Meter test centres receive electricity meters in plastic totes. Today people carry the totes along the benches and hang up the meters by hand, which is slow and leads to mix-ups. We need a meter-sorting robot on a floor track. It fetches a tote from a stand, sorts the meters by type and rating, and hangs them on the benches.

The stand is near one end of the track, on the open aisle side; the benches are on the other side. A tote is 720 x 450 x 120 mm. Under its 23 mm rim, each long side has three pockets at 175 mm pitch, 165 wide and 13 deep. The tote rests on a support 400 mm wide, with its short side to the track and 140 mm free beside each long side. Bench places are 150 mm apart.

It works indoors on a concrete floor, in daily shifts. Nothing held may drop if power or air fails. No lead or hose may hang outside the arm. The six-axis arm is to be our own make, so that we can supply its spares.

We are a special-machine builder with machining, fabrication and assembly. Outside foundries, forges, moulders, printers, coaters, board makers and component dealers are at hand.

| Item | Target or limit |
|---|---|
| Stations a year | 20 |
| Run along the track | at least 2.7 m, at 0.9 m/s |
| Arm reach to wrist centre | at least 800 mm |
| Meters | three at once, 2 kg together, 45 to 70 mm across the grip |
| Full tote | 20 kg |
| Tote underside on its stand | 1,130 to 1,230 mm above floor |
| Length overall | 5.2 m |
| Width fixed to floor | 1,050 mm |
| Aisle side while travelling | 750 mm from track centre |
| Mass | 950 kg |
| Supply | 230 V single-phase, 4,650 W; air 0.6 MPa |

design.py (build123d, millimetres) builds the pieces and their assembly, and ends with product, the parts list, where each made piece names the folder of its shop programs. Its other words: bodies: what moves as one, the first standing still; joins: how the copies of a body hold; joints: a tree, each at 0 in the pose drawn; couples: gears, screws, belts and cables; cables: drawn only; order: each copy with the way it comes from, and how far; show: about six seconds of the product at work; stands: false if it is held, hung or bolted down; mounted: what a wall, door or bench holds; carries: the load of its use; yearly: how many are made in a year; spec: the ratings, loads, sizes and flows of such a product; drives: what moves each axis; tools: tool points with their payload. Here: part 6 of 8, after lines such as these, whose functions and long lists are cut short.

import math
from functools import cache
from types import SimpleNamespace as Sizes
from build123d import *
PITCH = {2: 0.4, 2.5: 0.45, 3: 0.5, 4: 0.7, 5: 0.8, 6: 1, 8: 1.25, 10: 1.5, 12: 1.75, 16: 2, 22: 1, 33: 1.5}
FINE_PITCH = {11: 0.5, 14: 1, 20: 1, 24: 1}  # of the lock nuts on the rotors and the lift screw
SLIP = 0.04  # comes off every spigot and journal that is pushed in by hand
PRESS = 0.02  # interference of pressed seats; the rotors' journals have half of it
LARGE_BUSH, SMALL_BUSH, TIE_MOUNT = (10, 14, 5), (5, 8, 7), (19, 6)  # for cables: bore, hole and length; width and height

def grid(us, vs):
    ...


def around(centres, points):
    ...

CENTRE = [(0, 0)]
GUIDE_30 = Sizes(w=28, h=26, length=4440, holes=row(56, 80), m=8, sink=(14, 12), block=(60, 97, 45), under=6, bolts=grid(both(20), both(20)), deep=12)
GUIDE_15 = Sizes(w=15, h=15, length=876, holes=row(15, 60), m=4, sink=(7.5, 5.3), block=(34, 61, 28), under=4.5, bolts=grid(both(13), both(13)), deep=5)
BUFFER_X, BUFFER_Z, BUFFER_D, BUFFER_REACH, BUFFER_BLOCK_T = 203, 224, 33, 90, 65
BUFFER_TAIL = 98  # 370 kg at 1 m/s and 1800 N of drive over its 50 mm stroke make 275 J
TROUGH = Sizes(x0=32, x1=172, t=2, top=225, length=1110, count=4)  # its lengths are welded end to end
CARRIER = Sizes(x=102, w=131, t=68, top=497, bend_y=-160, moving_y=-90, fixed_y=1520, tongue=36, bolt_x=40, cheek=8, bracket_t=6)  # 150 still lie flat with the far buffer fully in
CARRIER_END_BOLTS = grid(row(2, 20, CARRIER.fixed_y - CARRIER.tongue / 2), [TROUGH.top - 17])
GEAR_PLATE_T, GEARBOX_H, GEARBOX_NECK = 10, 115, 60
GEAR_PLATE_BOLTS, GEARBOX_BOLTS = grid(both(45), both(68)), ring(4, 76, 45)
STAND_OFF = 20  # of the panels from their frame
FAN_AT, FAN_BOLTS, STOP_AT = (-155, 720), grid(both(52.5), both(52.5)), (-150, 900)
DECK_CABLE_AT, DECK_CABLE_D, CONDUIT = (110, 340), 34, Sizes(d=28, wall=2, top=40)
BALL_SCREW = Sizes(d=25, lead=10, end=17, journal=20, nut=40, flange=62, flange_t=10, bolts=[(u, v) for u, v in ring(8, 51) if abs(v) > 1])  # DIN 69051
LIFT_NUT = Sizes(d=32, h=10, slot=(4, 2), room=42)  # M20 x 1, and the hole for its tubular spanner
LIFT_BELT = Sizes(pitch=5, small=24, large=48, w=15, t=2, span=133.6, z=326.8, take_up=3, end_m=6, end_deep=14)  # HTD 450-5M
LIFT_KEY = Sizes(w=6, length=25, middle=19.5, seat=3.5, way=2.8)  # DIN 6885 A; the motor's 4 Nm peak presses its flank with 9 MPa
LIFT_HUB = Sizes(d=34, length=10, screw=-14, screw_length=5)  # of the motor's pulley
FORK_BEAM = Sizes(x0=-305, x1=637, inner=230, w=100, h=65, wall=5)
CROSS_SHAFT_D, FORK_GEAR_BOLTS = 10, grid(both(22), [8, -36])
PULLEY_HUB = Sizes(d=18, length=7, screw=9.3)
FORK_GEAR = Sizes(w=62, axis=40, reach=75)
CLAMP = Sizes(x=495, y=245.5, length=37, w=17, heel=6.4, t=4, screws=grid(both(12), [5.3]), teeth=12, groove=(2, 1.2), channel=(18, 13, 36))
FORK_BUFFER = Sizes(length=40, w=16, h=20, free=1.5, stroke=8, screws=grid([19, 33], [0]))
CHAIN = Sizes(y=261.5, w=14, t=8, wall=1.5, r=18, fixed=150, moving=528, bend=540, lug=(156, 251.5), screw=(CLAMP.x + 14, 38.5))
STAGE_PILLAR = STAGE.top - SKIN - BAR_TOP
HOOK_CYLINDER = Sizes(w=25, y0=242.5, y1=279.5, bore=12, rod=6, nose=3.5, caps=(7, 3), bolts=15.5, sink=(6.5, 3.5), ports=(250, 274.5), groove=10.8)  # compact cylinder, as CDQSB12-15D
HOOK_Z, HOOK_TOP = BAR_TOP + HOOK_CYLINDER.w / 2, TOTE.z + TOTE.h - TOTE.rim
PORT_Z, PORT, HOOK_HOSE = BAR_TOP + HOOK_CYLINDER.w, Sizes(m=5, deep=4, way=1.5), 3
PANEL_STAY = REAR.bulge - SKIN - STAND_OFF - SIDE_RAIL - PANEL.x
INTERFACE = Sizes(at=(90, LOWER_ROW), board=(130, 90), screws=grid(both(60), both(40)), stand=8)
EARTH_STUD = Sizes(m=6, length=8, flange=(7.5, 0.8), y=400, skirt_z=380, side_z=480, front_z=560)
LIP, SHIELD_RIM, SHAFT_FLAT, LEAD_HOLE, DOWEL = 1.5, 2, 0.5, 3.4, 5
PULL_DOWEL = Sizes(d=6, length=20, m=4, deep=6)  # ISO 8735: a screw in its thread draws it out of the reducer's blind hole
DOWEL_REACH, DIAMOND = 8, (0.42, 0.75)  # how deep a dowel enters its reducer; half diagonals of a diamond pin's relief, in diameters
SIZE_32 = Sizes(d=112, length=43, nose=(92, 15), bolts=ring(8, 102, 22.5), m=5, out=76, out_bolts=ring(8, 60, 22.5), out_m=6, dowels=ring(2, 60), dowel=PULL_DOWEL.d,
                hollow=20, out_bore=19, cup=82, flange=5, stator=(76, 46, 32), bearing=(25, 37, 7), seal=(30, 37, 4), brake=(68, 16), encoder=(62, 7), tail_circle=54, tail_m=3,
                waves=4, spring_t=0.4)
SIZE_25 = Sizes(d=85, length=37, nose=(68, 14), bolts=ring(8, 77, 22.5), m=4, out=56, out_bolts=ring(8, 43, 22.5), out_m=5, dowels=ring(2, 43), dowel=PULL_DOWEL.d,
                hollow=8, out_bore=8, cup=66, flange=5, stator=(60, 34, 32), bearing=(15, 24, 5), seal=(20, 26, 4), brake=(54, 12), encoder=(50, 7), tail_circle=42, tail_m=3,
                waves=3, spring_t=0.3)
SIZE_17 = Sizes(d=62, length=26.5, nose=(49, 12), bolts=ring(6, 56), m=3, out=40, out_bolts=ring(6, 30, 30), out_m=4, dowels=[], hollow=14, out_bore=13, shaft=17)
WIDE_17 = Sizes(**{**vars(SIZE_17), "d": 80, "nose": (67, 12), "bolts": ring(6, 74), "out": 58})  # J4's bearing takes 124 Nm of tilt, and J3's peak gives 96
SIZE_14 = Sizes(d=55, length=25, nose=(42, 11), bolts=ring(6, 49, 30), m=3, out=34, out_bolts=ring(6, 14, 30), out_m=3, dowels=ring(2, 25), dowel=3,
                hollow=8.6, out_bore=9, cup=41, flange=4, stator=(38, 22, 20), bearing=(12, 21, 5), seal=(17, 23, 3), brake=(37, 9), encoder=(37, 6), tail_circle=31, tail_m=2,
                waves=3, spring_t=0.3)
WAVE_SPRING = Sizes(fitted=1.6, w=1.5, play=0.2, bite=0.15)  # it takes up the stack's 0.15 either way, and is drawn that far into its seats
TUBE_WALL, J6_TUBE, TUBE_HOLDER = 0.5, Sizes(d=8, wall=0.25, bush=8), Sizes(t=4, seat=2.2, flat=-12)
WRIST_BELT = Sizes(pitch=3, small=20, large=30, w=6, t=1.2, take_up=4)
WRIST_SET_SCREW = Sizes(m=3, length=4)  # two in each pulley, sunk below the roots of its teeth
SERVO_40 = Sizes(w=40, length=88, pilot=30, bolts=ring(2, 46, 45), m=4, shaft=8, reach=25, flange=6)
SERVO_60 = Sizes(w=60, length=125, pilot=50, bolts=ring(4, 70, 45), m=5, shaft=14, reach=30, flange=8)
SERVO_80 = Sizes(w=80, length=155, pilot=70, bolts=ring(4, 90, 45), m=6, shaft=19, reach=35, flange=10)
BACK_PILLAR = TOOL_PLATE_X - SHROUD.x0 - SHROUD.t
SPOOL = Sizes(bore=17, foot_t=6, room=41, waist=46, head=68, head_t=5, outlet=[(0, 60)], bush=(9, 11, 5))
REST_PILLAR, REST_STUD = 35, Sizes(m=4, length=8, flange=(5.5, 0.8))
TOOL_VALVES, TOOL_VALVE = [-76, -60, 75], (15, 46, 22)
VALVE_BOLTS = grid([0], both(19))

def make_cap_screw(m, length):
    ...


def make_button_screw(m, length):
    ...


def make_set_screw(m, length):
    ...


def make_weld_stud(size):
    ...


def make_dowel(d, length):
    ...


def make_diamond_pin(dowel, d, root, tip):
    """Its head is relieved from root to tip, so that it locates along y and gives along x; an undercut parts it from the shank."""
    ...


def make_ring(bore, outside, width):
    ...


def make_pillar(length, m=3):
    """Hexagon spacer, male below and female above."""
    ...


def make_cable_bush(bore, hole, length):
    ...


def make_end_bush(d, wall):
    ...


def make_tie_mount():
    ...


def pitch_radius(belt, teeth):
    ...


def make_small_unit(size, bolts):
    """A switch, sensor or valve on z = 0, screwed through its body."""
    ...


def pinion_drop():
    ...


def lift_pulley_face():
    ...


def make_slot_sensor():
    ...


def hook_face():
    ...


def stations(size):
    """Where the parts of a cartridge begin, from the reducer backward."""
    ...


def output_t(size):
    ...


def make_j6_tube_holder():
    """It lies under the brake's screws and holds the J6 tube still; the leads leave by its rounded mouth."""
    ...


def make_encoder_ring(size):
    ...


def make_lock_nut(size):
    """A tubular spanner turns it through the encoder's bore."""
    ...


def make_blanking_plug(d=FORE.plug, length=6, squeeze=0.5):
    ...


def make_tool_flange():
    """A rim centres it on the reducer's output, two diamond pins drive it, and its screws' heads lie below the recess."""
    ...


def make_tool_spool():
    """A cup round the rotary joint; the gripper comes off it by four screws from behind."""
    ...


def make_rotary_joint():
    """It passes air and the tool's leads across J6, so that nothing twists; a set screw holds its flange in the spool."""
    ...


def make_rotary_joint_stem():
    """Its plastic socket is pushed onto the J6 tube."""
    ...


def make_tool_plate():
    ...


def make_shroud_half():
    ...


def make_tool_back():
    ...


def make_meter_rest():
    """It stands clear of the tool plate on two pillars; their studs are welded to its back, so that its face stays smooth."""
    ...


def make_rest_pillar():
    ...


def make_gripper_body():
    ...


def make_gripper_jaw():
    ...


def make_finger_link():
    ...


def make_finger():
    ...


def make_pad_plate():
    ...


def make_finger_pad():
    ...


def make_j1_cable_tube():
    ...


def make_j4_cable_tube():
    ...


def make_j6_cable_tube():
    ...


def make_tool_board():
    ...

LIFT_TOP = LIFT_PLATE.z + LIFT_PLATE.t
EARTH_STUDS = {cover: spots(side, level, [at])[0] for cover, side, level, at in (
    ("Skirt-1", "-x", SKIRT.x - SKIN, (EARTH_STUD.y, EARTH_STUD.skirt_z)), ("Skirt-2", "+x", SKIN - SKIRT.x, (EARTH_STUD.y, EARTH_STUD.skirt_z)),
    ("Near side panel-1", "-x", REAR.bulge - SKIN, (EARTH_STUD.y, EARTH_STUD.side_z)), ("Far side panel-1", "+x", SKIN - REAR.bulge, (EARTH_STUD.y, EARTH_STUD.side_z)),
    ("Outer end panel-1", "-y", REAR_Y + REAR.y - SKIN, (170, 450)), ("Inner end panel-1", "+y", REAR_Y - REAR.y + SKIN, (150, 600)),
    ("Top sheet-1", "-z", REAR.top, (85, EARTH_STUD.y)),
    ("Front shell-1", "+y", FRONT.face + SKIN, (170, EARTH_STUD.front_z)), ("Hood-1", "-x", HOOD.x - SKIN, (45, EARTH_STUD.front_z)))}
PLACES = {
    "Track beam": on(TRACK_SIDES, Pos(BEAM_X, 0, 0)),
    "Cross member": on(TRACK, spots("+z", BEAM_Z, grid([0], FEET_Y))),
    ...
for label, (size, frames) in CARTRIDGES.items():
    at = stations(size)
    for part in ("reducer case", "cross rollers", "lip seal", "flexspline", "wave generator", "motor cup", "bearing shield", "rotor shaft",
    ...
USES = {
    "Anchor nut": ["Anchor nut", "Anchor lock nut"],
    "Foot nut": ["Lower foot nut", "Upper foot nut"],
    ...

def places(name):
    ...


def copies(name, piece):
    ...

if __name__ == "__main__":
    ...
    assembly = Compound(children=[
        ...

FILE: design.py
        *copies("Size 14 encoder ring", make_encoder_ring(SIZE_14)),  # Size 14 encoder ring
        *copies("Size 14 lock nut", make_lock_nut(SIZE_14)),  # Size 14 lock nut
        *copies("Size 14 brake screw", make_cap_screw(2, 25)),  # Size 14 brake screw
        *copies("J1 cable tube", make_j1_cable_tube()),  # J1 cable tube
        *copies("J1 tube bush", make_end_bush(SIZE_32.out_bore, TUBE_WALL)),  # J1 tube bush
        *copies("J2 shaft cap", make_blanking_plug(SIZE_32.hollow, 4, 0.15)),  # J2 shaft cap
        *copies("J3 shaft cap", make_blanking_plug(SIZE_25.hollow, 4, 0.15)),  # J3 shaft cap
        *copies("J4 cable tube", make_j4_cable_tube()),  # J4 cable tube
        *copies("J4 tube bush", make_end_bush(WIDE_17.out_bore, TUBE_WALL)),  # J4 tube bush
        *copies("J6 cable tube", make_j6_cable_tube()),  # J6 cable tube
        *copies("J6 tube holder", make_j6_tube_holder()),  # J6 tube holder
        *copies("J6 tube bearing", make_ring(J6_TUBE.d + SLIP, SIZE_14.out_bore + SLIP + PRESS, J6_TUBE.bush)),  # J6 tube bearing
        *copies("Tie mount", make_tie_mount()),  # Tie mount
        *copies("Tool flange", make_tool_flange()),  # Tool flange
        *copies("Size 14 output screw", make_cap_screw(3, 12)),  # Size 14 output screw
        *copies("Flange dowel", make_diamond_pin(make_dowel(SIZE_14.dowel + PRESS / 2, 16), SIZE_14.dowel, DOWEL_REACH, 0)),  # Flange dowel
        *copies("Tool spool", make_tool_spool()),  # Tool spool
        *copies("Spool bush", make_cable_bush(*SPOOL.bush)),  # Spool bush
        *copies("Tool dowel", make_dowel(5, 12)),  # Tool dowel
        *copies("Tool screw", make_cap_screw(5, 12)),  # Tool screw
        *copies("Rotary joint", make_rotary_joint()),  # Rotary joint
        *copies("Rotary joint stem", make_rotary_joint_stem()),  # Rotary joint stem
        *copies("Spool set screw", make_set_screw(3, 12)),  # Spool set screw
        *copies("Tool plate", make_tool_plate()),  # Tool plate
        *copies("Small cable bush", make_cable_bush(*SMALL_BUSH)),  # Small cable bush
        *copies("Spool screw", make_cap_screw(5, 10)),  # Spool screw
        *copies("Shroud half", make_shroud_half()),  # Shroud half
        *copies("Shroud screw", make_button_screw(3, 6)),  # Shroud screw
        *copies("Tool back", make_tool_back()),  # Tool back
        *copies("Back pillar", make_pillar(BACK_PILLAR)),  # Back pillar
        *copies("Meter rest", make_meter_rest()),  # Meter rest
        *copies("Rest stud", make_weld_stud(REST_STUD)),  # Rest stud
        *copies("Rest pillar", make_rest_pillar()),  # Rest pillar
        *copies("Rest screw", make_button_screw(4, 16)),  # Rest screw
        *copies("Tool valve", make_small_unit(TOOL_VALVE, VALVE_BOLTS)),  # Tool valve
        *copies("Tool board", make_tool_board()),  # Tool board
        *copies("Jaw sensor", make_slot_sensor()),  # Jaw sensor
        *copies("Gripper body", make_gripper_body()),  # Gripper body
        *copies("Gripper screw", make_cap_screw(3, 10)),  # Gripper screw
        *copies("Gripper jaw", make_gripper_jaw()),  # Gripper jaw
        *copies("Finger link", make_finger_link()),  # Finger link
        *copies("Finger", make_finger()),  # Finger
        *copies("Finger screw", make_cap_screw(3, 8)),  # Finger screw
        *copies("Pad plate", make_pad_plate()),  # Pad plate
        *copies("Finger pad", make_finger_pad()),  # Finger pad
        *copies("Pad screw", make_button_screw(3, 8)),  # Pad screw
    ])


# ---------------------------------------------------------------- the product: pieces
S235, DC01, STAINLESS = "mild steel S235", "steel DC01", "stainless steel 304"
AL6061, AL6063, AL5052, A356 = "aluminium 6061-T6", "aluminium 6063-T6", "aluminium 5052-H32", "aluminium A356"
WHITE, GREY, SLATE, BLACK = "#eeeeee paint", "#3c3d42 paint", "#232427 paint", "#121213 paint"
STEEL, BLACKENED, ZINC, ALUMINIUM, MOTOR = "steel", "blackened steel", "zinc steel", "aluminium", "black paint"
PLASTIC, WHITE_PLASTIC, UNIT, RUBBER, BOARD = "black plastic", "#eeeeee plastic", "light grey plastic", "black rubber", "green plastic"
CARRIER_UNIT = "closed cable carrier 56 x 113, R150, with end brackets"
CHAIN_UNIT = "miniature energy chain 5 x 11, R18, with end brackets"
RACK_SET = "helical rack and pinion set, module 2, 30 teeth, hardened and ground"
TRACK_GEARBOX, FORK_GEARBOX = "planetary gearbox 90, 10:1, 60 Nm", "right-angle planetary gearbox 60, 5:1, hollow shaft"
SERVO_100, SERVO_400, SERVO_750, SERVO_1000 = [f"servo motor 230 V {watts} W with 24 V brake and 23-bit absolute encoder" for watts in (100, 400, 750, 1000)]
FIXED_SUPPORT, FREE_SUPPORT = "flange bearing unit FK20, paired angular-contact bearings", "flange bearing unit FF20"
LIFT_SCREW, IDLER = "ball screw 25 x 10 with flanged nut", "toothed idler pulley 20-3M-9 on ball bearings"
SCREW_BRAKE = "power-off safety brake 24 V 20 W, 4 Nm"
HOOK_UNIT = "compact air cylinder, bore 12, stroke 15, double-acting, with magnet, two M5 ports and two 24 V reed switches, for out and in"
ROTARY_UNIT = "rotary joint with one air passage and twelve slip rings 24 V 2 A"
AIR_GRIPPER = "parallel gripper: air cylinder with rack and pinion, 40 mm stroke, 48 N a jaw, 20 N of it from its closing spring, with two 24 V slot sensors"
REDUCER = {size: f"flat strain wave reducer, size {size}, {ratio}, with crossed roller bearing and seal"
           for size, ratio in ((32, "80:1 (J1) and 100:1 (J2)"), (25, "80:1"), (14, "50:1"))}
J4_UNIT, J5_UNIT = [f"flat strain wave unit, size 17, 50:1, with crossed roller bearing for {tilt} Nm and hollow input shaft on two sealed bearings" for tilt in (124, 64)]
FRAMELESS = {size: f"frameless servo motor 230 V {rating}" for size, rating in ((32, "750 W, 2.1 Nm"), (25, "400 W, 1.2 Nm"), (14, "100 W, 0.2 Nm"))}
BRAKE = {size: f"power-off holding brake 24 V {rating}" for size, rating in ((32, "8 W, 2.5 Nm"), (25, "6 W, 1.3 Nm"), (14, "3 W, 0.2 Nm"))}
ENCODER = {size: f"multi-turn absolute ring encoder 5 V, 19 bit, bore {bore}" for size, bore in ((32, 24), (25, 14), (14, 11))}


def made(name, material, finish):
    return {"folder": name.lower().replace(" ", "_"), "material": material, "finish": finish}


def bought(name, finish, grams, **more):
    return {"bought": name, "finish": finish, "grams": grams, **more}


def thread(male, d, start, end):
    return {"male": male, "d": d, "pitch": (PITCH | FINE_PITCH)[d], "from": start, "to": end}


def tapped(d, points, z, depth):
    return [thread(False, d, (x, y, z), (x, y, z + depth)) for x, y in points]


def output_threads(size):
    return tapped(size.out_m, size.out_bolts, 0, -output_t(size))


def lift_hub_threads():
    r, z = SERVO_80.shaft / 2, LIFT_HUB.screw
    return [thread(False, 4, (LIFT_HUB.d / 2, 0, z), (r + LIFT_KEY.way, 0, z)), thread(False, 4, (0, LIFT_HUB.d / 2, z), (0, r, z))]


def ball_screw_threads():
    return [*tapped(LIFT_BELT.end_m, CENTRE, lift_pulley_face() + 0.3, LIFT_BELT.end_deep),
            thread(True, BALL_SCREW.journal, (0, 0, 2 * LIFT_BELT.z - lift_pulley_face()), (0, 0, LIFT_TOP))]


def wrist_pulley_threads(teeth, bore):
    rim = pitch_radius(WRIST_BELT, teeth) - WRIST_BELT.t / 2
    return [thread(False, WRIST_SET_SCREW.m, (u * rim, v * rim, 0), (u * (bore / 2 - SHAFT_FLAT), v * bore / 2, 0)) for u, v in ((1, 0), (0, 1))]


def pillar_threads(length, m=3):
    return [thread(True, m, (0, 0, 0), (0, 0, -m - 2)), *tapped(m, CENTRE, length, -min(length - 1, 2 * m + 2))]


def port_threads():
    return [thread(True, PORT.m, (0, 0, 0), (0, 0, 0.5 - PORT.deep))]


def wave_spring(size, free, newtons, grams):
    name = f"bearing preload wave spring for a {size.bearing[1]} bore, {free} free, {newtons} N at {WAVE_SPRING.fitted}"
    return bought(name, STEEL, grams, material="spring steel", flexible=True)


def lock_nut(size, grams):
    at = stations(size)
    return bought(f"notched ring nut M{at.shaft} x {FINE_PITCH[at.shaft]}", STEEL, grams, threads=tapped(at.shaft, CENTRE, at.end, at.nut - at.end))


def pull_dowel(name):
    return bought(name, STEEL, 4, threads=tapped(PULL_DOWEL.m, CENTRE, PULL_DOWEL.length, -PULL_DOWEL.deep))


def weld_stud(size, grams):
    return bought(f"weld stud M{size.m} x {size.length}", ALUMINIUM, grams, material=AL5052, threads=[thread(True, size.m, (0, 0, size.flange[1]), (0, 0, size.length))])


def end_bush(d):
    return bought(f"rounded end bush for tube {d:g}", PLASTIC, 1, material="PA6")


def hose_chain(side):
    return bought(CHAIN_UNIT, PLASTIC, 30, material="PA6", threads=tapped(3, [(CHAIN.lug[0], side * CHAIN.lug[1])], FORK_BEAM.wall, CHAIN.t))


def chain_end(side):
    (x, z), face = CHAIN.screw, CLAMP.y + CLAMP.w / 2
    return bought(CHAIN_UNIT, PLASTIC, 3, material="PA6", threads=[thread(False, 3, (x, side * face, z), (x, side * (face + 10), z))])


PIECES = {
    "Track beam": made("Track beam", S235, BLACK),
    "Cross member": made("Cross member", S235, BLACK),
    "Beam plug": made("Beam plug", S235, BLACK),
    "Rail seat": made("Rail seat", S235, BLACK),
    "Rack seat": made("Rack seat", S235, BLACK),
    "Foot plate": made("Foot plate", S235, BLACK),
    "Gusset": made("Gusset", S235, BLACK),
    "Lifting lug": made("Lifting lug", S235, BLACK),
    "Buffer block": made("Buffer block", S235, BLACK),
    "Trough": made("Trough", S235, BLACK),
    "Floor plate": made("Floor plate", S235, BLACK),
    "Floor anchor": bought("bonded anchor with resin capsule: M16 rod, 190 long, set 125 deep", BLACKENED, 100, threads=[thread(True, 16, (0, 0, 0), (0, 0, -65))]),
    "Anchor nut": {"bought": "ISO4032 M16", "finish": BLACKENED},
    "Foot stud": {"bought": "ROD M12x105", "finish": BLACKENED},
    "Foot nut": {"bought": "ISO4032 M12", "finish": BLACKENED},
    "Levelling bolt": {"bought": "ISO4017 M16x80", "finish": BLACKENED},
    "End plate": made("End plate", S235, GREY),
    "End plate screw": {"bought": "ISO4762 M12x25", "finish": BLACKENED},
    "Track cover": made("Track cover", DC01, GREY),
    "Track cover screw": {"bought": "ISO7380 M5x8", "finish": BLACKENED},
    "Track rail": bought("profile rail HGR30, 4440 long", STEEL, 19800),
    "Rail screw": {"bought": "ISO4762 M8x30"},
    "Rack": bought(RACK_SET, BLACKENED, 18000),
    "Rack screw": {"bought": "ISO4762 M6x30", "finish": BLACKENED},
    "Buffer": bought("hydraulic buffer M33 x 1.5, 50 mm stroke, 330 J", BLACKENED, 630, threads=[thread(True, BUFFER_D, (0, 0, 10), (0, 0, -BUFFER_TAIL))]),
    "Buffer nut": bought("slotted lock nut M33 x 1.5", BLACKENED, 20, threads=tapped(BUFFER_D, CENTRE, 0, 6.5)),
    "Inlet box": bought("inlet box with 230 V 32 A, network, safety and air connectors", PLASTIC, 600),
    "Cable carrier": bought(CARRIER_UNIT, PLASTIC, 5800, material="PA6"),
    "Carrier end": bought(CARRIER_UNIT, PLASTIC, 120, threads=[thread(False, 6, (TROUGH.x0 - CARRIER.cheek, y, z), (TROUGH.x0, y, z)) for y, z in CARRIER_END_BOLTS]),
    "Inlet screw": {"bought": "ISO4762 M5x10"},
    "Trough screw": {"bought": "ISO4762 M6x12"},
    "Track block": bought("linear guide ball block HGH30CA, preloaded", STEEL, 880, threads=tapped(8, GUIDE_30.bolts, GUIDE_30.block[2], -GUIDE_30.deep)),
    "Carriage plate": made("Carriage plate", AL6061, BLACK),
    "Pinion guard": made("Pinion guard", "PA12", PLASTIC),
    "Large cable bush": bought("push-in grommet 10 x 14", RUBBER, 1, material="rubber NBR"),
    "Striker": made("Striker", S235, BLACKENED),
    "Striker screw": {"bought": "ISO4762 M8x65"},
    "Striker dowel": {"bought": "ISO2338 10x30"},
    "Limit switch": bought("inductive proximity sensor 24 V, PNP, 4 mm on all metals", PLASTIC, 25),
    "Tote sensor": bought("diffuse photoelectric sensor 24 V, PNP, 50 mm", PLASTIC, 25),
    "Switch screw": {"bought": "ISO4762 M3x10"},
    "Gearbox plate": made("Gearbox plate", S235, BLACKENED),
    "Track gearbox": bought(TRACK_GEARBOX, ALUMINIUM, 2500, threads=tapped(6, GEARBOX_BOLTS, 0, 14) + tapped(6, SERVO_80.bolts, GEARBOX_H, -14)),
    "Track gearbox output": bought(TRACK_GEARBOX, STEEL, 1100, threads=tapped(8, CENTRE, pinion_drop() + 0.5, 20)),
    "Track gearbox input": bought(TRACK_GEARBOX, STEEL, 280),
    "Track gearbox screw": {"bought": "ISO4762 M6x20"},
    "Pinion": bought(RACK_SET, STEEL, 520),
    "Pinion washer": bought("shaft end washer 8.4 x 30 x 3", STEEL, 15),
    "Pinion screw": {"bought": "ISO4762 M8x20"},
    "Track servo": bought(SERVO_1000, MOTOR, 2900),
    "Track servo rotor": bought(SERVO_1000, STEEL, 900),
    "Grease pump": bought("grease pump 24 V 5 W with cartridge", UNIT, 900),
    "Carrier bracket": made("Carrier bracket", S235, BLACK),
    "Carrier screw": {"bought": "ISO4762 M6x10"},
    "Post pad": made("Post pad", S235, GREY),
    "Frame screw": {"bought": "ISO4762 M8x25"},
    "Front post": made("Front post", S235, GREY),
    "Frame plate": made("Frame plate", S235, GREY),
    "Front shell": made("Front shell", AL5052, GREY),
    "Sill lip": bought("self-adhesive sealing lip 35 x 1, cut 150 long", RUBBER, 6, material="rubber EPDM"),
    "Cover screw": {"bought": "ISO7380 M4x8"},
    "Hood": made("Hood", AL5052, WHITE),
    "Hood apron": made("Hood apron", AL5052, WHITE),
    "Hood bumper": bought("self-adhesive rubber bumper 16 x 8", RUBBER, 2, material="rubber NBR"),
    "Light lens": made("Light lens", "acrylic", "#19e6f0 plastic"),
    "Light board": made("Light board", "FR4", BOARD),
    "Light board spacer": bought("nylon spacer 3.2 x 6 x 2", "white plastic", 0.1),
    "Light board screw": {"bought": "ISO7380 M3x8"},
    "Light board nut": {"bought": "ISO4032 M3"},
    "Pedestal wall": made("Pedestal wall", S235, WHITE),
    "Pedestal hatch wall": made("Pedestal hatch wall", S235, WHITE),
    "Pedestal floor": made("Pedestal floor", S235, WHITE),
    "Pedestal top": made("Pedestal top", S235, WHITE),
    "Pedestal screw": {"bought": "ISO4762 M12x25"},
    "Pedestal cover": made("Pedestal cover", "acetal (POM)", WHITE_PLASTIC),
    "Adapter": made("Adapter", AL6061, WHITE),
    "Adapter screw": {"bought": "ISO4762 M10x50"},
    "Arm connector": bought("flanged bayonet connector, 24 power contacts 250 V 13 A, 60 signal contacts and an air coupling", ALUMINIUM, 320),
    "Connector screw": {"bought": "ISO4762 M4x12"},
    "Rear post": made("Rear post", S235, GREY),
    "Side rail": made("Side rail", S235, GREY),
    "Skirt": made("Skirt", AL5052, GREY),
    "Near side panel": made("Near side panel", AL5052, WHITE),
    "Far side panel": made("Far side panel", AL5052, WHITE),
    "Inner end panel": made("Inner end panel", AL5052, WHITE),
    "Edge guard": bought("rubber edge guard for 1.5 sheet, cut 800 long", RUBBER, 22, material="rubber EPDM"),
    "Outer end panel": made("Outer end panel", AL5052, WHITE),
    "Panel magnet": bought("AlNiCo deep pot magnet 16 x 20, 20 N", ZINC, 30),
    "Panel pillar": bought("hexagon spacer M3 x 20, male-female", ZINC, 4, threads=pillar_threads(STAND_OFF)),
    "End panel screw": {"bought": "ISO7380 M3x6"},
    "Top sheet": made("Top sheet", AL5052, SLATE),
    "Top rim": made("Top rim", AL5052, SLATE),
    "Top screw": {"bought": "ISO7380 M4x12", "finish": BLACKENED},
    "Shaft wiper": bought("snap-in rod wiper 35", RUBBER, 6, material="rubber NBR"),
    "Cable grommet": bought("grommet 29 x 34", RUBBER, 4, material="rubber NBR"),
    "Fan": bought("fan 120 x 25 with filter mat, 24 V 4 W", PLASTIC, 160, threads=tapped(4, FAN_BOLTS, 0, 25)),
    "Fan screw": {"bought": "ISO7380 M4x12"},
    "Stop button": bought("emergency stop button 22 mm, two break contacts", "red plastic", 60, threads=[thread(True, 22, (0, 0, 0), (0, 0, -14))]),
    "Stop nut": bought("panel nut M22 x 1", PLASTIC, 3, threads=tapped(22, CENTRE, 0, 6)),
    "Drive panel": made("Drive panel", AL5052, ALUMINIUM),
    "Switch panel": made("Switch panel", AL5052, ALUMINIUM),
    "Panel screw": {"bought": "ISO4762 M6x16"},
    "Panel stay": bought("hexagon spacer M5 x 120, male-female", ZINC, 50, threads=pillar_threads(PANEL_STAY, 5)),
    "Panel stay screw": {"bought": "ISO4762 M5x35"},
    "Earth bar": bought("tinned brass earth bar 10 x 10, 20 ways for up to 10 mm2", "brass", 125),
    "Earth washer": bought("toothed lock washer 5.3, DIN 6797 A", ZINC, 0.2),
    "Earth screw": {"bought": "ISO4762 M5x20"},
    "Earth stud": weld_stud(EARTH_STUD, 0.7),
    "Earth stud nut": {"bought": "ISO4032 M6"},
    "Arm panel": made("Arm panel", AL5052, ALUMINIUM),
    "Arm drive": bought("six-axis servo controller 230 V 2.4 kW with separate 24 V logic supply, braking resistor, brake outputs and safe torque off", UNIT, 5500),
    "Servo drive": bought("servo drive 230 V 7.6 A (23 A peak) with brake output and safe torque off", UNIT, 1200),
    "Braking resistor": bought("braking resistor 50 ohm 200 W with thermostat", ALUMINIUM, 350),
    "Power supply": bought("power supply 230 V to 24 V 10 A", UNIT, 1000),
    "PLC": bought("PLC 24 V 10 W with EtherCAT and remote I/O", UNIT, 450),
    "Terminal strip": bought("covered terminal strip 230 V 32 A with earth terminals", UNIT, 180),
    "Breaker": bought("two-pole circuit breaker 230 V 32 A with 30 mA residual current trip, type B", UNIT, 230),
    "Supply breaker": bought("two-pole circuit breaker 230 V 6 A, curve C", UNIT, 210),
    "Arm breaker": bought("two-pole circuit breaker 230 V 16 A, curve C", UNIT, 210),
    "Drive breaker": bought("two-pole circuit breaker 230 V 10 A, curve C", UNIT, 210),
    "Contactor": bought("contactor 40 A, coil 24 V 3 W", UNIT, 480),
    "Safety relay": bought("two-channel safety relay 24 V 2 W with instant and delayed outputs", "yellow plastic", 200),
    "Valve block": bought("air regulator with pressure switch, 5/2 solenoid valve 24 V 1 W and pilot check valves", UNIT, 420),
    "Unit screw": {"bought": "ISO4762 M4x8"},
    "Interface board": made("Interface board", "FR4", BOARD),
    "Board pillar": bought("hexagon spacer M3 x 8, male-female", "brass", 1.5, threads=pillar_threads(INTERFACE.stand)),
    "Deck": made("Deck", AL6061, ALUMINIUM),
    "Deck screw": {"bought": "ISO4762 M8x22"},
    "Cable saddle": bought("saddle cable clamp 24", PLASTIC, 6, material="PA6"),
    "Ball bushing": bought("flanged linear ball bushing LMK35L", STEEL, 1070),
    "Bushing screw": {"bought": "ISO4762 M8x16"},
    "Lift plate": made("Lift plate", S235, BLACKENED),
    "Lift spacer": made("Lift spacer", S235, BLACKENED),
    "Lift plate screw": {"bought": "ISO4762 M8x80"},
    "Thrust bearing": bought(FIXED_SUPPORT, BLACKENED, 850),
    "Thrust bearing inner ring": bought(FIXED_SUPPORT, STEEL, 120),
    "Lift lock nut": bought("slotted precision lock nut M20 x 1", BLACKENED, 34, threads=tapped(BALL_SCREW.journal, CENTRE, 0, LIFT_NUT.h)),
    "Top bearing": bought(FREE_SUPPORT, BLACKENED, 430),
    "Top bearing inner ring": bought(FREE_SUPPORT, STEEL, 40),
    "Support screw": {"bought": "ISO4762 M6x25"},

    "Lift brake": bought(SCREW_BRAKE, BLACKENED, 850),
    "Lift brake disc": bought(SCREW_BRAKE, STEEL, 110),
    "Top bearing screw": {"bought": "ISO4762 M6x55"},
    "Ball screw": bought(LIFT_SCREW, STEEL, 2400, threads=ball_screw_threads()),
    "Ball nut": bought(LIFT_SCREW, STEEL, 520),
    "Lift servo": bought(SERVO_750, MOTOR, 2500),
    "Lift servo rotor": bought(SERVO_750, STEEL, 800, threads=tapped(LIFT_BELT.end_m, CENTRE, SERVO_80.reach, -LIFT_BELT.end_deep)),
    "Lift servo screw": {"bought": "ISO4762 M6x30"},
    "Lift servo nut": {"bought": "ISO4032 M6"},
    "Lift motor pulley": bought("toothed pulley 24-5M-15 with hub, bore 19 H7, keyway 6 JS9 and two M4 holes", ALUMINIUM, 50, threads=lift_hub_threads()),
    "Lift key": bought("parallel key DIN 6885 A 6 x 6 x 25", STEEL, 7),
    "Lift screw pulley": bought("toothed pulley 48-5M-15", ALUMINIUM, 190),
    "Lift pulley washer": bought("shaft end washer 6.6 x 28 x 3", STEEL, 14),
    "Lift pulley screw": {"bought": "ISO4762 M6x12"},
    "Lift belt": bought("toothed belt HTD 450-5M-15", RUBBER, 28, material="rubber CR"),
    "Tie plate": made("Tie plate", S235, BLACK),
    "Lift conduit": made("Lift conduit", S235, BLACK),
    "Conduit bush": end_bush(CONDUIT.d),
    "Lift shaft": made("Lift shaft", "hardened shaft steel", "chrome"),
    "Lift column": made("Lift column", "hardened shaft steel", "chrome"),
    "Lift stop ring": bought("rubber stop ring 35 x 48 x 10", RUBBER, 10, material="rubber NBR"),
    "Lift stop tube": made("Lift stop tube", S235, BLACKENED),
    "Lift shaft washer": bought("hardened thick washer 13 x 24 x 5", BLACKENED, 12),
    "Lift shaft screw": {"bought": "ISO4762 M12x30"},
    "Platform": made("Platform", AL6061, SLATE),
    "Far fork beam": made("Far fork beam", AL6063, GREY),
    "Near fork beam": made("Near fork beam", AL6063, GREY),
    "Rail bar": made("Rail bar", AL6061, ALUMINIUM),
    "Rail bar screw": {"bought": "ISO4762 M6x16", "finish": BLACKENED},
    "Fork beam screw": {"bought": "ISO4762 M6x25", "finish": BLACKENED},
    "Beam cap": bought("tube end plug 100 x 65", "#3a3b40 plastic", 18, material="LDPE"),
    "Fork rail": bought("profile rail HGR15, 876 long", STEEL, 1270),
    "Fork rail screw": {"bought": "ISO4762 M4x20"},
    "Fork stop": bought("rubber D buffer 64 x 22 x 18", RUBBER, 20, material="rubber NBR"),
    "Fork stop screw": {"bought": "ISO4762 M4x10"},
    "Fork buffer": bought("rubber block buffer 40 x 16 x 20 with two bonded M4 nuts", RUBBER, 22, material="rubber NBR", threads=tapped(4, FORK_BUFFER.screws, 0, -8)),
    "Fork buffer screw": {"bought": "ISO10642 M4x12", "finish": BLACKENED},
    "Cross shaft": made("Cross shaft", "steel C45", BLACKENED),
    "Shaft bearing outer ring": bought("flanged ball bearing F6800-2RS", STEEL, 4),
    "Shaft bearing inner ring": bought("flanged ball bearing F6800-2RS", STEEL, 2),
    "Fork pulley": bought("toothed pulley 20-3M-9 with hub", ALUMINIUM, 12, threads=[thread(False, 4, (PULLEY_HUB.d / 2, 0, PULLEY_HUB.screw), (CROSS_SHAFT_D / 2, 0, PULLEY_HUB.screw))]),
    "Pulley set screw": {"bought": "ISO4026 M4x5"},
    "Idler stud": bought(IDLER, STEEL, 10, threads=tapped(5, CENTRE, 0, 16)),
    "Idler wheel": bought(IDLER, ALUMINIUM, 12),
    "Idler screw": {"bought": "ISO7380 M5x16", "finish": BLACKENED},
    "Fork belt": bought("toothed belt HTD 3M-9, cut 1796 long", RUBBER, 40, material="rubber CR"),
    "Fork gearbox": bought(FORK_GEARBOX, ALUMINIUM, 1100, threads=[thread(False, 5, (-FORK_GEAR.reach, y, z), (12 - FORK_GEAR.reach, y, z)) for y, z in around([(FORK_GEAR.axis, 0)], SERVO_60.bolts)]),
    "Fork gearbox output": bought(FORK_GEARBOX, STEEL, 190),
    "Fork gearbox input": bought(FORK_GEARBOX, STEEL, 110),
    "Fork gearbox screw": {"bought": "ISO4762 M5x14"},
    "Fork servo": bought(SERVO_400, MOTOR, 1300),
    "Fork servo rotor": bought(SERVO_400, STEEL, 400),
    "Fork servo screw": {"bought": "ISO4762 M5x16"},
    "Fork block": bought("linear guide ball block HGH15CA, preloaded", STEEL, 140, threads=tapped(4, GUIDE_15.bolts, GUIDE_15.block[2], -GUIDE_15.deep)),
    "Block saddle": made("Block saddle", AL6061, ALUMINIUM),
    "Far stage bar": made("Far stage bar", AL6061, ALUMINIUM),
    "Near stage bar": made("Near stage bar", AL6061, ALUMINIUM),
    "Stage screw": {"bought": "ISO4762 M4x12"},
    "Belt tongue": made("Belt tongue", AL6061, ALUMINIUM),
    "Belt clamp": made("Belt clamp", AL6061, ALUMINIUM),
    "Belt clamp screw": {"bought": "ISO4762 M3x10"},
    "Far hose chain": hose_chain(1),
    "Far chain end": chain_end(1),
    "Near hose chain": hose_chain(-1),
    "Near chain end": chain_end(-1),
    "Chain screw": {"bought": "ISO4762 M3x20"},
    "Far stage cover": made("Far stage cover", AL5052, WHITE),
    "Near stage cover": made("Near stage cover", AL5052, WHITE),
    "Stage end": made("Stage end", AL5052, WHITE),
    "Fork flag": made("Fork flag", AL5052, WHITE),
    "Stage pillar": bought("hexagon spacer M3 x 36.5, male-female", ZINC, 7, threads=pillar_threads(STAGE_PILLAR)),
    "Stage pillar screw": {"bought": "ISO4762 M3x8"},
    "Hook cylinder": bought(HOOK_UNIT, ALUMINIUM, 45, threads=tapped(PORT.m, grid([0], HOOK_CYLINDER.ports), PORT_Z, -PORT.deep)),
    "Hook cylinder screw": {"bought": "ISO4762 M3x40"},
    "Cylinder block": made("Cylinder block", AL6061, ALUMINIUM),
    "Cylinder block screw": {"bought": "ISO4762 M3x12"},
    "Hook sensor": bought(HOOK_UNIT, PLASTIC, 2),
    "Sensor box": bought("covered terminal block 24 V, five poles", PLASTIC, 8),
    "Stage cover pillar": bought("hexagon spacer M4 x 36.5, male-female", ZINC, 11, threads=pillar_threads(STAGE_PILLAR, 4)),
    "Flow valve": bought("elbow speed controller M5, meter-out, with push-in end for 3 mm hose", "white plastic", 7, threads=port_threads()),
    "Hose elbow": bought("miniature swivel elbow M5 with push-in end for 3 mm hose", ZINC, 3, threads=port_threads()),
    "Hose branch": bought("push-in Y connector for 3 mm hose, with fixing hole", PLASTIC, 3),
    "Hose branch screw": {"bought": "ISO4762 M3x16"},
    "Hook piston": bought(HOOK_UNIT, STEEL, 12, threads=[thread(False, 3, (0, hook_face(), HOOK_Z), (0, hook_face() + 6, HOOK_Z))]),
    "Tote hook": made("Tote hook", AL6061, ALUMINIUM),
    "Locating hook": made("Locating hook", AL6061, ALUMINIUM),
    "Guide rod": {"bought": "ISO2338 8x50"},
    "Hook guide": made("Hook guide", AL6061, ALUMINIUM),
    "Guide bush": bought("polymer plain bush 8 x 10 x 25", PLASTIC, 1, material="acetal (POM)"),
    "Guide screw": {"bought": "ISO4762 M3x25"},
    "Tote": bought("meter tote 720 x 450 x 120", "#4583b3 plastic", 2600, material="PP", prop=True),
    "Base": made("Base", A356, WHITE),
    "Base screw": {"bought": "ISO4762 M10x30"},
    "Base dowel": {"bought": "ISO2338 6x16"},
    "Base diamond pin": bought("hardened diamond locating pin 6 x 16, head 6 long", STEEL, 3),
    "Battery cover": made("Battery cover", "PA12", WHITE_PLASTIC),
    "Battery": bought("encoder battery pack 3.6 V with protection diode and plug", PLASTIC, 55),
    "Battery strap": made("Battery strap", AL5052, ALUMINIUM),
    "Battery strap screw": {"bought": "TAPPING 2.9x9.5"},
    "Shoulder": made("Shoulder", A356, WHITE),
    "Shoulder lid": made("Shoulder lid", AL5052, WHITE),
    "Upper arm": made("Upper arm", A356, WHITE),
    "Far arm cover": made("Far arm cover", A356, WHITE),
    "Near arm cover": made("Near arm cover", A356, WHITE),
    "Arm cover screw": {"bought": "ISO4762 M4x12"},
    "Trunnion": made("Trunnion", "steel C45", BLACKENED),
    "Trunnion bearing outer ring": bought("sealed ball bearing 6808-2RS C3", STEEL, 23),
    "Trunnion bearing inner ring": bought("sealed ball bearing 6808-2RS C3", STEEL, 11),
    "J1 output screw": {"bought": "ISO4762 M6x25"},
    "Size 32 output screw": {"bought": "ISO4762 M6x20"},
    "Size 25 output screw": {"bought": "ISO4762 M5x20"},
    "Output dowel": pull_dowel("hardened pull dowel 6 m6 x 20 with M4 thread and vent flat, to ISO 8735"),
    "Output diamond pin": pull_dowel("hardened diamond locating pin 6 m6 x 20 with M4 thread, head 8 long"),
    "Elbow": made("Elbow", A356, WHITE),
    "Elbow cover": made("Elbow cover", "PA12", WHITE_PLASTIC),
    "Belt port plug": bought("rubber blanking plug 12", RUBBER, 0.5, material="rubber NBR"),
    "Collar": made("Collar", AL6061, WHITE),
    "Size 17 reducer case": bought(J5_UNIT, STEEL, 260),
    "Size 17 cross rollers": bought(J5_UNIT, STEEL, 15),
    "Size 17 lip seal": bought(J5_UNIT, RUBBER, 2),
    "Size 17 flexspline": bought(J5_UNIT, STEEL, 110, threads=output_threads(SIZE_17)),
    "J4 reducer case": bought(J4_UNIT, STEEL, 390),
    "J4 cross rollers": bought(J4_UNIT, STEEL, 20),
    "J4 lip seal": bought(J4_UNIT, RUBBER, 3),
    "J4 flexspline": bought(J4_UNIT, STEEL, 220, threads=output_threads(WIDE_17)),
    "J4 input bearing": bought(J4_UNIT, STEEL, 3),
    "J5 input bearing": bought(J5_UNIT, STEEL, 3),
    "J4 wave generator": bought(J4_UNIT, STEEL, 80),
    "J5 wave generator": bought(J5_UNIT, STEEL, 70),
    "J4 case screw": {"bought": "ISO4762 M3x25"},
    "J5 case screw": {"bought": "ISO4762 M3x20"},
    "J4 output screw": {"bought": "ISO4762 M4x16"},
    "J5 output screw": {"bought": "ISO7380 M4x10"},
    "Wrist input pulley": bought("toothed pulley 30-3M-6 with D bore 17 and two M3 holes", ALUMINIUM, 9, threads=wrist_pulley_threads(WRIST_BELT.large, SIZE_17.shaft)),
    "Wrist motor pulley": bought("toothed pulley 20-3M-6 with one flange, D bore 8 and two M3 holes", ALUMINIUM, 5, threads=wrist_pulley_threads(WRIST_BELT.small, SERVO_40.shaft)),
    "Wrist set screw": {"bought": "ISO4026 M3x4"},
    "J4 belt": bought("toothed belt HTD 141-3M-6", RUBBER, 2, material="rubber CR"),
    "J5 belt": bought("toothed belt HTD 363-3M-6", RUBBER, 5, material="rubber CR"),
    "Wrist servo": bought(SERVO_100, MOTOR, 450),
    "J4 servo rotor": bought(SERVO_100, STEEL, 125),
    "J5 servo rotor": bought(SERVO_100, STEEL, 125),
    "Motor plate": made("Motor plate", S235, BLACKENED),
    "Motor plate screw": {"bought": "ISO4762 M4x10"},
    "Forearm": made("Forearm", A356, WHITE),
    "Far forearm cover": made("Far forearm cover", "PA12", WHITE_PLASTIC),
    "Near forearm cover": made("Near forearm cover", "PA12", WHITE_PLASTIC),
    "Forearm cover screw": {"bought": "ISO4762 M3x12"},
    "Blanking plug": bought("rubber blanking plug 40", RUBBER, 5, material="rubber NBR"),
    "Wrist trunnion": made("Wrist trunnion", "steel C45", BLACKENED),
    "Wrist bearing outer ring": bought("sealed ball bearing 6708-2RS C3", STEEL, 10),
    "Wrist bearing inner ring": bought("sealed ball bearing 6708-2RS C3", STEEL, 5),
    "Wrist": made("Wrist", AL6061, WHITE),
    "Size 32 reducer case": bought(REDUCER[32], STEEL, 1540),
    "Size 32 cross rollers": bought(REDUCER[32], STEEL, 52),
    "Size 32 lip seal": bought(REDUCER[32], RUBBER, 6),
    "Size 32 flexspline": bought(REDUCER[32], STEEL, 560, threads=output_threads(SIZE_32)),
    "Size 32 wave generator": bought(REDUCER[32], STEEL, 230),
    "Size 32 motor cup": made("Size 32 motor cup", AL6061, ALUMINIUM),
    "Size 32 bearing shield": made("Size 32 bearing shield", AL6061, ALUMINIUM),
    "Size 32 input seal": bought("shaft seal 30 x 37 x 4", RUBBER, 3, material="rubber NBR"),
    "Size 32 rotor shaft": made("Size 32 rotor shaft", "alloy steel 42CrMo4", BLACKENED),
    "Size 32 stator": bought(FRAMELESS[32], "copper", 560),
    "Size 32 rotor": bought(FRAMELESS[32], STEEL, 150),
    "Size 32 bearing outer ring": {"bought": "BEARING 6805"},
    "Size 32 bearing inner ring": {"bought": "BEARING 6805"},
    "Size 32 wave spring": wave_spring(SIZE_32, 2.6, 50, 0.5),
    "Size 32 brake": bought(BRAKE[32], BLACKENED, 300),
    "Size 32 brake hub": bought(BRAKE[32], STEEL, 24),
    "Size 32 brake disc": bought(BRAKE[32], STEEL, 18),
    "Size 32 encoder": bought(ENCODER[32], BOARD, 35),
    "Size 32 encoder ring": bought(ENCODER[32], STEEL, 12),
    "Size 32 lock nut": lock_nut(SIZE_32, 7),
    "Size 32 case screw": {"bought": "ISO4762 M5x45"},
    "Size 32 brake screw": {"bought": "ISO4762 M3x30"},
    "Size 25 reducer case": bought(REDUCER[25], STEEL, 780),
    "Size 25 cross rollers": bought(REDUCER[25], STEEL, 28),
    "Size 25 lip seal": bought(REDUCER[25], RUBBER, 4),
    "Size 25 flexspline": bought(REDUCER[25], STEEL, 270, threads=output_threads(SIZE_25)),
    "Size 25 wave generator": bought(REDUCER[25], STEEL, 115),
    "Size 25 motor cup": made("Size 25 motor cup", AL6061, ALUMINIUM),
    "Size 25 bearing shield": made("Size 25 bearing shield", AL6061, ALUMINIUM),
    "Size 25 input seal": bought("shaft seal 20 x 26 x 4", RUBBER, 2, material="rubber NBR"),
    "Size 25 rotor shaft": made("Size 25 rotor shaft", "alloy steel 42CrMo4", BLACKENED),
    "Size 25 stator": bought(FRAMELESS[25], "copper", 360),
    "Size 25 rotor": bought(FRAMELESS[25], STEEL, 90),
    "Size 25 bearing outer ring": {"bought": "BEARING 6802"},
    "Size 25 bearing inner ring": {"bought": "BEARING 6802"},
    "Size 25 wave spring": wave_spring(SIZE_25, 2.6, 30, 0.3),
    "Size 25 brake": bought(BRAKE[25], BLACKENED, 150),
    "Size 25 brake hub": bought(BRAKE[25], STEEL, 11),
    "Size 25 brake disc": bought(BRAKE[25], STEEL, 11),
    "Size 25 encoder": bought(ENCODER[25], BOARD, 22),
    "Size 25 encoder ring": bought(ENCODER[25], STEEL, 7),
    "Size 25 lock nut": lock_nut(SIZE_25, 4),
    "Size 25 case screw": {"bought": "ISO4762 M4x35"},
    "Size 25 brake screw": {"bought": "ISO4762 M3x25"},
    "Size 14 reducer case": bought(REDUCER[14], STEEL, 240),
    "Size 14 cross rollers": bought(REDUCER[14], STEEL, 10),
    "Size 14 lip seal": bought(REDUCER[14], RUBBER, 2),
    "Size 14 flexspline": bought(REDUCER[14], STEEL, 70, threads=output_threads(SIZE_14)),
    "Size 14 wave generator": bought(REDUCER[14], STEEL, 28),
    "Size 14 motor cup": made("Size 14 motor cup", AL6061, ALUMINIUM),
    "Size 14 bearing shield": made("Size 14 bearing shield", AL6061, ALUMINIUM),
    "Size 14 input seal": bought("shaft seal 17 x 23 x 3", RUBBER, 1, material="rubber NBR"),
    "Size 14 rotor shaft": made("Size 14 rotor shaft", "alloy steel 42CrMo4", BLACKENED),
    "Size 14 stator": bought(FRAMELESS[14], "copper", 85),
    "Size 14 rotor": bought(FRAMELESS[14], STEEL, 20),
    "Size 14 bearing outer ring": {"bought": "BEARING 6801"},
    "Size 14 bearing inner ring": {"bought": "BEARING 6801"},
    "Size 14 wave spring": wave_spring(SIZE_14, 2.3, 30, 0.2),
    "Size 14 brake": bought(BRAKE[14], BLACKENED, 45),
    "Size 14 brake hub": bought(BRAKE[14], STEEL, 6),
    "Size 14 brake disc": bought(BRAKE[14], STEEL, 4),
    "Size 14 encoder": bought(ENCODER[14], BOARD, 12),
    "Size 14 encoder ring": bought(ENCODER[14], STEEL, 5),
    "Size 14 lock nut": lock_nut(SIZE_14, 3),
    "Size 14 brake screw": {"bought": "ISO4762 M2x25"},
    "J1 cable tube": made("J1 cable tube", STAINLESS, STEEL),
    "J1 tube bush": end_bush(SIZE_32.out_bore),
    "J2 shaft cap": bought("sealing cap 20 x 4", RUBBER, 1, material="rubber NBR"),
    "J3 shaft cap": bought("sealing cap 8 x 4", RUBBER, 0.3, material="rubber NBR"),
    "J4 cable tube": made("J4 cable tube", STAINLESS, STEEL),
    "J4 tube bush": end_bush(WIDE_17.out_bore),
    "J6 cable tube": made("J6 cable tube", STAINLESS, STEEL),
    "J6 tube holder": made("J6 tube holder", AL6061, ALUMINIUM),
    "J6 tube bearing": bought("polymer plain bush 8 x 9 x 8", PLASTIC, 0.2, material="acetal (POM)"),
    "Tie mount": bought("self-adhesive cable tie mount 19 x 19", PLASTIC, 1, material="PA6"),
    "Tool flange": made("Tool flange", "steel C45", BLACKENED),
    "Size 14 output screw": {"bought": "ISO4762 M3x12"},
    "Flange dowel": bought("hardened diamond locating pin 3 x 16, head 8 long", STEEL, 0.8),
    "Tool spool": made("Tool spool", AL6061, ALUMINIUM),
    "Spool bush": bought("push-in grommet 9 x 11", RUBBER, 0.4, material="rubber NBR"),
    "Tool dowel": {"bought": "ISO2338 5x12"},
    "Tool screw": {"bought": "ISO4762 M5x12"},
    "Rotary joint": bought(ROTARY_UNIT, ALUMINIUM, 85),
    "Rotary joint stem": bought(ROTARY_UNIT, PLASTIC, 20, material="acetal (POM)"),
    "Spool set screw": {"bought": "ISO4026 M3x12"},
    "Tool plate": made("Tool plate", AL6061, "#55565a paint"),
    "Small cable bush": bought("push-in grommet 5 x 8", RUBBER, 0.3, material="rubber NBR"),
    "Spool screw": {"bought": "ISO4762 M5x10"},
    "Shroud half": made("Shroud half", AL5052, GREY),
    "Shroud screw": {"bought": "ISO7380 M3x6", "finish": BLACKENED},
    "Tool back": made("Tool back", AL5052, GREY),
    "Back pillar": bought("hexagon spacer M3 x 30, male-female", ALUMINIUM, 2, threads=pillar_threads(BACK_PILLAR)),
    "Meter rest": made("Meter rest", AL5052, WHITE),
    "Rest stud": weld_stud(REST_STUD, 0.3),
    "Rest pillar": bought("hexagon spacer M4 x 35, female-female", PLASTIC, 1.2, material="PA6", threads=tapped(REST_STUD.m, CENTRE, 0, REST_PILLAR)),
    "Rest screw": {"bought": "ISO7380 M4x16"},
    "Tool valve": bought("5/2 solenoid valve 24 V 0.5 W with flow controls", UNIT, 35),
    "Tool board": made("Tool board", "FR4", BOARD),
    "Jaw sensor": bought(AIR_GRIPPER, PLASTIC, 2),
    "Gripper body": bought(AIR_GRIPPER, ALUMINIUM, 215),
    "Gripper screw": {"bought": "ISO4762 M3x10"},
    "Gripper jaw": bought(AIR_GRIPPER, WHITE, 45),
    "Finger link": made("Finger link", AL6061, ALUMINIUM),
    "Finger": made("Finger", AL6061, WHITE),
    "Finger screw": {"bought": "ISO4762 M3x8"},
    "Pad plate": made("Pad plate", S235, BLACKENED),
    "Finger pad": made("Finger pad", "rubber NBR", RUBBER),
    "Pad screw": {"bought": "ISO7380 M3x8"},
}

# ---------------------------------------------------------------- the product: bodies and joins
# The copies of each piece are shared out evenly, in turn, among the bodies that it rides on.
RIDERS = {
    ("carriage",): ["Cable carrier", "Track block", "Carriage plate", "Pinion guard", "Guard screw", "Block screw", "Striker", "Striker screw",
        "Gearbox plate", "Gearbox plate screw", "Track gearbox", "Track gearbox screw", "Track servo", "Track servo screw", "Grease pump",
        "Carrier bracket", "Carrier bracket screw", "Carrier screw", "Post pad", "Frame screw", "Front post", "Frame plate", "Front shell",
        "Shell screw", "Hood", "Hood apron", "Hood screw", "Hood bumper", "Light lens", "Light board", "Light board spacer", "Light board screw",
        "Light board nut", "Pedestal wall", "Pedestal floor", "Pedestal top", "Pedestal screw", "Adapter", "Adapter screw", "Rear post", "Side rail",
        "Skirt", "Skirt screw", "Near side panel", "Far side panel", "Inner end panel", "Outer end panel", "Panel magnet", "Panel pillar",
        "End panel screw", "Top sheet", "Top rim", "Top screw", "Shaft wiper", "Cable grommet", "Fan", "Fan screw", "Stop button", "Stop nut",
        "Drive panel", "Switch panel", "Panel screw", "Earth bar", "Earth screw", "Arm panel", "Arm panel screw", "Arm drive", "Servo drive",
        "Braking resistor", "Power supply", "PLC", "Terminal strip", "Breaker", "Contactor", "Safety relay", "Valve block", "Drive panel screw",
        "Switch panel screw", "Arm drive screw", "Pump screw", "Interface board", "Deck", "Deck screw", "Lift plate", "Lift spacer",
        "Lift plate screw", "Thrust bearing", "Top bearing", "Support screw", "Lift stop tube", "Lower stop ring", "Lift servo", "Lift servo screw", "Lift servo nut",
        "Lift belt", "Base", "Base screw", "Base dowel", "Battery cover", "Battery", "Battery cover screw", "J1 cable tube", "Lift brake",
        "Top bearing screw", "Lift column", "Cable saddle", "Saddle screw", "Striker dowel", "J1 tube bush", "Edge guard", "Earth stud",
        "Earth stud nut", "Arm connector", "Connector screw", "Pedestal hatch wall", "Pedestal cover", "Pedestal cover screw", "J1 output screw",
        "Panel stay", "Panel stay screw", "Panel tie mount", "Earth washer", "Supply breaker", "Arm breaker", "Drive breaker", "Sill lip",
        "Battery strap", "Battery strap screw", "Base diamond pin"],
    ("carriage", "carriage", "lift"): ["Large cable bush", "Limit switch", "Ball bushing", "Bushing screw"],
    ("lift",): ["Tote sensor", "Ball nut", "Ball nut screw", "Tie plate", "Lift shaft", "Lift stop ring", "Lift shaft screw", "Platform",
        "Far fork beam", "Near fork beam", "Rail bar", "Rail bar screw", "Fork beam screw", "Beam cap", "Fork rail", "Fork rail screw", "Fork stop", "Fork stop screw",
        "Shaft bearing outer ring", "Idler stud", "Idler screw", "Fork belt", "Fork gearbox", "Fork gearbox screw", "Fork servo", "Fork servo screw",
        "Fork buffer", "Fork buffer screw", "Far hose chain", "Near hose chain", "Chain screw", "Lift shaft washer", "Lift conduit", "Conduit bush"],
    ("carriage", "carriage", "carriage", "carriage", "lift", "lift", "lift"): ["Switch screw"],
    ("pinion",): ["Track gearbox output", "Pinion", "Pinion washer", "Pinion screw"],
    ("track rotor",): ["Track gearbox input", "Track servo rotor"],
    ("carriage", "tool"): ["Board pillar", "Board screw"],
    ("lift screw",): ["Thrust bearing inner ring", "Top bearing inner ring", "Ball screw", "Lift screw pulley", "Lift brake disc", "Lift lock nut"],
    ("lift rotor",): ["Lift servo rotor", "Lift motor pulley", "Lift key", "Lift set screw"],
    ("cross shaft",): ["Cross shaft", "Shaft bearing inner ring", "Fork pulley", "Fork gearbox output", "Pulley set screw"],
    ("far idler", "near idler"): ["Idler wheel"],
    ("fork rotor",): ["Fork gearbox input", "Fork servo rotor"],
    ("far stage", "near stage"): ["Fork block", "Stage screw", "Belt tongue", "Belt clamp", "Belt clamp screw", "Tongue screw", "Stage end",
        "Hook cylinder", "Hook cylinder screw", "Stage cover screw", "Flow valve", "Chain end screw", "Stage pillar", "Stage pillar screw",
        "Hook sensor", "Hook guide", "Guide bush", "Guide screw", "Cylinder block", "Cylinder block screw", "Sensor box", "Sensor box screw",
        "Stage cover pillar", "Hose elbow", "Hose branch", "Hose branch screw", "Block saddle", "Fork block screw"],
    ("far stage",): ["Far stage bar", "Far stage cover", "Far chain end", "Fork flag"],
    ("near stage",): ["Near stage bar", "Near stage cover", "Tote", "Near chain end"],
    ("hook 1", "hook 2", "hook 3", "hook 4"): ["Hook piston", "Hook screw", "Guide rod"],
    ("shoulder",): ["Shoulder", "Shoulder lid", "Shoulder lid screw", "Size 32 reducer case", "Size 32 cross rollers", "Size 32 lip seal",
        "Size 32 motor cup", "Size 32 bearing shield", "Size 32 stator", "Size 32 bearing outer ring", "Size 32 brake", "Size 32 encoder",
        "Size 32 case screw", "Size 32 brake screw", "Size 32 input seal", "Size 32 wave spring"],
    ("upper arm",): ["Upper arm", "Far arm cover", "Near arm cover", "Arm cover screw", "Trunnion", "Trunnion screw", "Trunnion bearing inner ring",
        "Size 32 output screw", "Size 25 output screw", "Size 25 flexspline"],
    ("shoulder", "elbow"): ["Trunnion bearing outer ring"],
    ("carriage", "upper arm"): ["Size 32 flexspline"],
    ("carriage", "upper arm", "upper arm"): ["Output dowel", "Output diamond pin"],
    ("elbow",): ["Elbow", "Elbow cover", "Elbow cover screw", "Collar", "J4 case screw", "J4 belt", "Size 25 reducer case", "Size 25 cross rollers",
        "Size 25 lip seal", "Size 25 motor cup", "Size 25 bearing shield", "Size 25 stator", "Size 25 bearing outer ring", "Size 25 brake",
        "Size 25 encoder", "Size 25 case screw", "Size 25 brake screw", "J4 reducer case", "J4 cross rollers", "J4 lip seal", "Belt port plug",
        "Size 25 input seal", "Size 25 wave spring"],
    ("elbow", "forearm"): ["Wrist servo", "Motor plate", "Wrist servo screw", "Motor plate screw", "J4 input bearing"],
    ("J4 input",): ["J4 wave generator"],
    ("J5 input",): ["J5 wave generator"],
    ("forearm",): ["J5 case screw", "J4 output screw", "J5 belt", "Forearm", "Far forearm cover", "Near forearm cover", "Forearm cover screw",
        "Blanking plug", "Wrist trunnion", "Wrist trunnion screw", "Wrist bearing inner ring", "J4 cable tube", "Size 17 reducer case",
        "Size 17 cross rollers", "Size 17 lip seal", "J4 flexspline", "J4 tube bush"],
    ("wrist",): ["J5 output screw", "Wrist bearing outer ring", "Wrist", "Size 14 reducer case", "Size 14 cross rollers", "Size 14 lip seal",
        "Size 14 motor cup", "Size 14 bearing shield", "Size 14 stator", "Size 14 bearing outer ring", "Size 14 brake", "Size 14 encoder",
        "Size 14 case screw", "Size 14 brake screw", "Size 17 flexspline", "Size 14 input seal", "J6 cable tube", "J6 tube holder",
        "Rotary joint stem", "Size 14 wave spring"],
    ("J4 input", "J5 input"): ["Wrist input pulley", "Input pulley set screw"],
    ("J4 rotor", "J5 rotor"): ["Wrist motor pulley", "Motor pulley set screw"],
    ("J4 rotor",): ["J4 servo rotor"],
    ("J5 rotor",): ["J5 servo rotor"],
    ("J1 rotor", "J2 rotor"): ["Size 32 wave generator", "Size 32 rotor shaft", "Size 32 rotor", "Size 32 bearing inner ring", "Size 32 brake disc",
        "Size 32 brake hub", "Size 32 encoder ring", "Size 32 lock nut"],
    ("J3 rotor",): ["Size 25 wave generator", "Size 25 rotor shaft", "Size 25 rotor", "Size 25 bearing inner ring", "Size 25 brake disc",
        "Size 25 brake hub", "Size 25 encoder ring", "Size 25 lock nut", "J3 shaft cap"],
    ("tool",): ["Size 14 flexspline", "Tool flange", "Size 14 output screw", "Tool spool", "Spool bush", "Tool dowel", "Tool screw", "Tool plate",
        "Spool screw", "Shroud half", "Shroud screw", "Tool back", "Back pillar", "Tool back screw", "Meter rest", "Rest screw", "Tool valve",
        "Tool valve screw", "Tool board", "Jaw sensor", "Gripper body", "Gripper screw", "Small cable bush", "J6 tube bearing", "Flange dowel",
        "Rotary joint", "Spool set screw", "Rest stud", "Rest pillar"],
    ("J6 rotor",): ["Size 14 wave generator", "Size 14 rotor shaft", "Size 14 rotor", "Size 14 bearing inner ring", "Size 14 brake disc",
        "Size 14 brake hub", "Size 14 encoder ring", "Size 14 lock nut"],
    ("jaw 1", "jaw 2", "jaw 3", "jaw 4", "jaw 5", "jaw 6"): ["Gripper jaw", "Finger link", "Finger", "Finger screw", "Jaw screw", "Pad plate",
        "Finger pad", "Pad screw"],
    ("lift", "lift", "far stage", "near stage"): ["Hose bush"],
    ("hook 2", "hook 4"): ["Tote hook"],
    ("hook 1", "hook 3"): ["Locating hook"],
    ("lift screw", "lift rotor"): ["Lift pulley washer", "Lift pulley screw"],
    ("lift", "upper arm"): ["Tie mount"],
    ("forearm", "wrist"): ["J5 input bearing"],
    ("J2 rotor",): ["J2 shaft cap"],
}


def copies_in(use):
    name, uses = next((piece for piece in USES.items() if use in piece[1]), (use, [use]))
    before = sum(len(PLACES[other]) for other in uses[:uses.index(use)])
    return [f"{name}-{before + k + 1}" for k in range(len(PLACES[use]))]


def every(*uses):
    return [copy for use in uses for copy in copies_in(use)]


def place_of(copy):
    name, _, number = copy.rpartition("-")
    return places(name)[int(number) - 1]


def share(name, k, parts=2):
    """The k-th of some equal shares of a piece's copies."""
    count = len(PLACES[name]) // parts
    return every(name)[k * count:(k + 1) * count]


def pairs(many, few, how):
    many, few = [every(names) if isinstance(names, str) else names for names in (many, few)]
    return [[name, few[k * len(few) // len(many)], how] for k, name in enumerate(many)]


BODIES = {"track": []}
for bodies, names in RIDERS.items():
    for k, body in enumerate(bodies):
        BODIES.setdefault(body, []).extend(copy for name in names for copy in share(name, k, len(bodies)))

PEDESTAL_WALLS = every("Pedestal wall", "Pedestal hatch wall")
HOOK_COPIES = [f"{name}-{k}" for k in (1, 2) for name in ("Locating hook", "Tote hook")]

JOINS = [
    # MAG fillet welds on steel, TIG on aluminium sheet
    *[join for name in ("Beam plug", "Rail seat", "Gusset", "Lifting lug") for join in pairs(name, "Track beam", "weld")],
    *[join for beam in every("Track beam") for join in pairs("Cross member", [beam], "weld")],
    *[[f"Cross member-{member}", f"Trough-{length}", "weld"] for member, length in ((1, 1), (2, 2), (3, 2), (3, 3), (4, 3), (5, 4))],
    *pairs(every("Trough")[:-1], every("Trough")[1:], "weld"),
    *pairs("Gusset", "Foot plate", "weld"), *pairs("Buffer block", ["Track beam-1"], "weld"), *pairs("Rack seat", ["Track beam-2"], "weld"),
    *pairs("Post pad", every("Front post", "Rear post", "Rear post"), "weld"), *pairs("Front post", "Frame plate", "weld"), *pairs("Rear post", "Side rail", "weld"),
    *pairs(PEDESTAL_WALLS, "Pedestal floor", "weld"), *pairs(PEDESTAL_WALLS, "Pedestal top", "weld"), [*PEDESTAL_WALLS, "weld"],
    *pairs("Top rim", "Top sheet", "weld"), *pairs("Stage end", every("Far stage cover", "Near stage cover"), "weld"),
    ["Fork flag-1", "Far stage cover-1", "weld"], ["Lift conduit-1", "Tie plate-1", "weld"], *pairs("Earth stud", list(EARTH_STUDS), "weld"),
    *pairs("Rest stud", "Meter rest", "weld"),
    # Fittings that are bonded, pushed in or held by a magnet
    ["Light lens-1", "Hood-1", "glue"], ["Blanking plug-1", "Forearm-1", "press"],
    *pairs("Conduit bush", "Lift conduit", "press"), *pairs("J1 tube bush", "J1 cable tube", "press"), *pairs("J4 tube bush", "J4 cable tube", "press"),
    *pairs("Lift stop tube", "Carriage plate", "rests"), *pairs("Lower stop ring", "Lift stop tube", "rests"),
    *pairs("Lift stop ring", "Lift shaft", "press"), *pairs("Beam cap", 2 * every("Far fork beam", "Near fork beam"), "press"),
    *pairs(every("Hood bumper", "Sill lip"), "Front shell", "glue"), *pairs("Finger pad", "Pad plate", "glue"), ["Spool bush-1", "Tool spool-1", "press"],
    *pairs("Panel magnet", every("Near side panel", "Far side panel"), "glue"), *pairs("Panel magnet", "Side rail", "magnet"),
    *pairs("Tie mount", every("Far fork beam", "Upper arm"), "glue"), *pairs("Panel tie mount", every("Switch panel", "Drive panel"), "glue"),
    *pairs("Large cable bush", every("Carriage plate", "Carriage plate", "Far fork beam"), "press"),
    *pairs("Hose bush", every("Far fork beam", "Near fork beam", "Far stage bar", "Near stage bar"), "press"), *pairs("Small cable bush", "Tool plate", "press"),
    ["J1 cable tube-1", "Size 32 flexspline-1", "glue"], ["J4 cable tube-1", "J4 flexspline-1", "glue"], ["J6 cable tube-1", "J6 tube holder-1", "glue"],
    ["J6 tube bearing-1", "Size 14 flexspline-1", "press"], ["Rotary joint stem-1", "J6 cable tube-1", "press"],
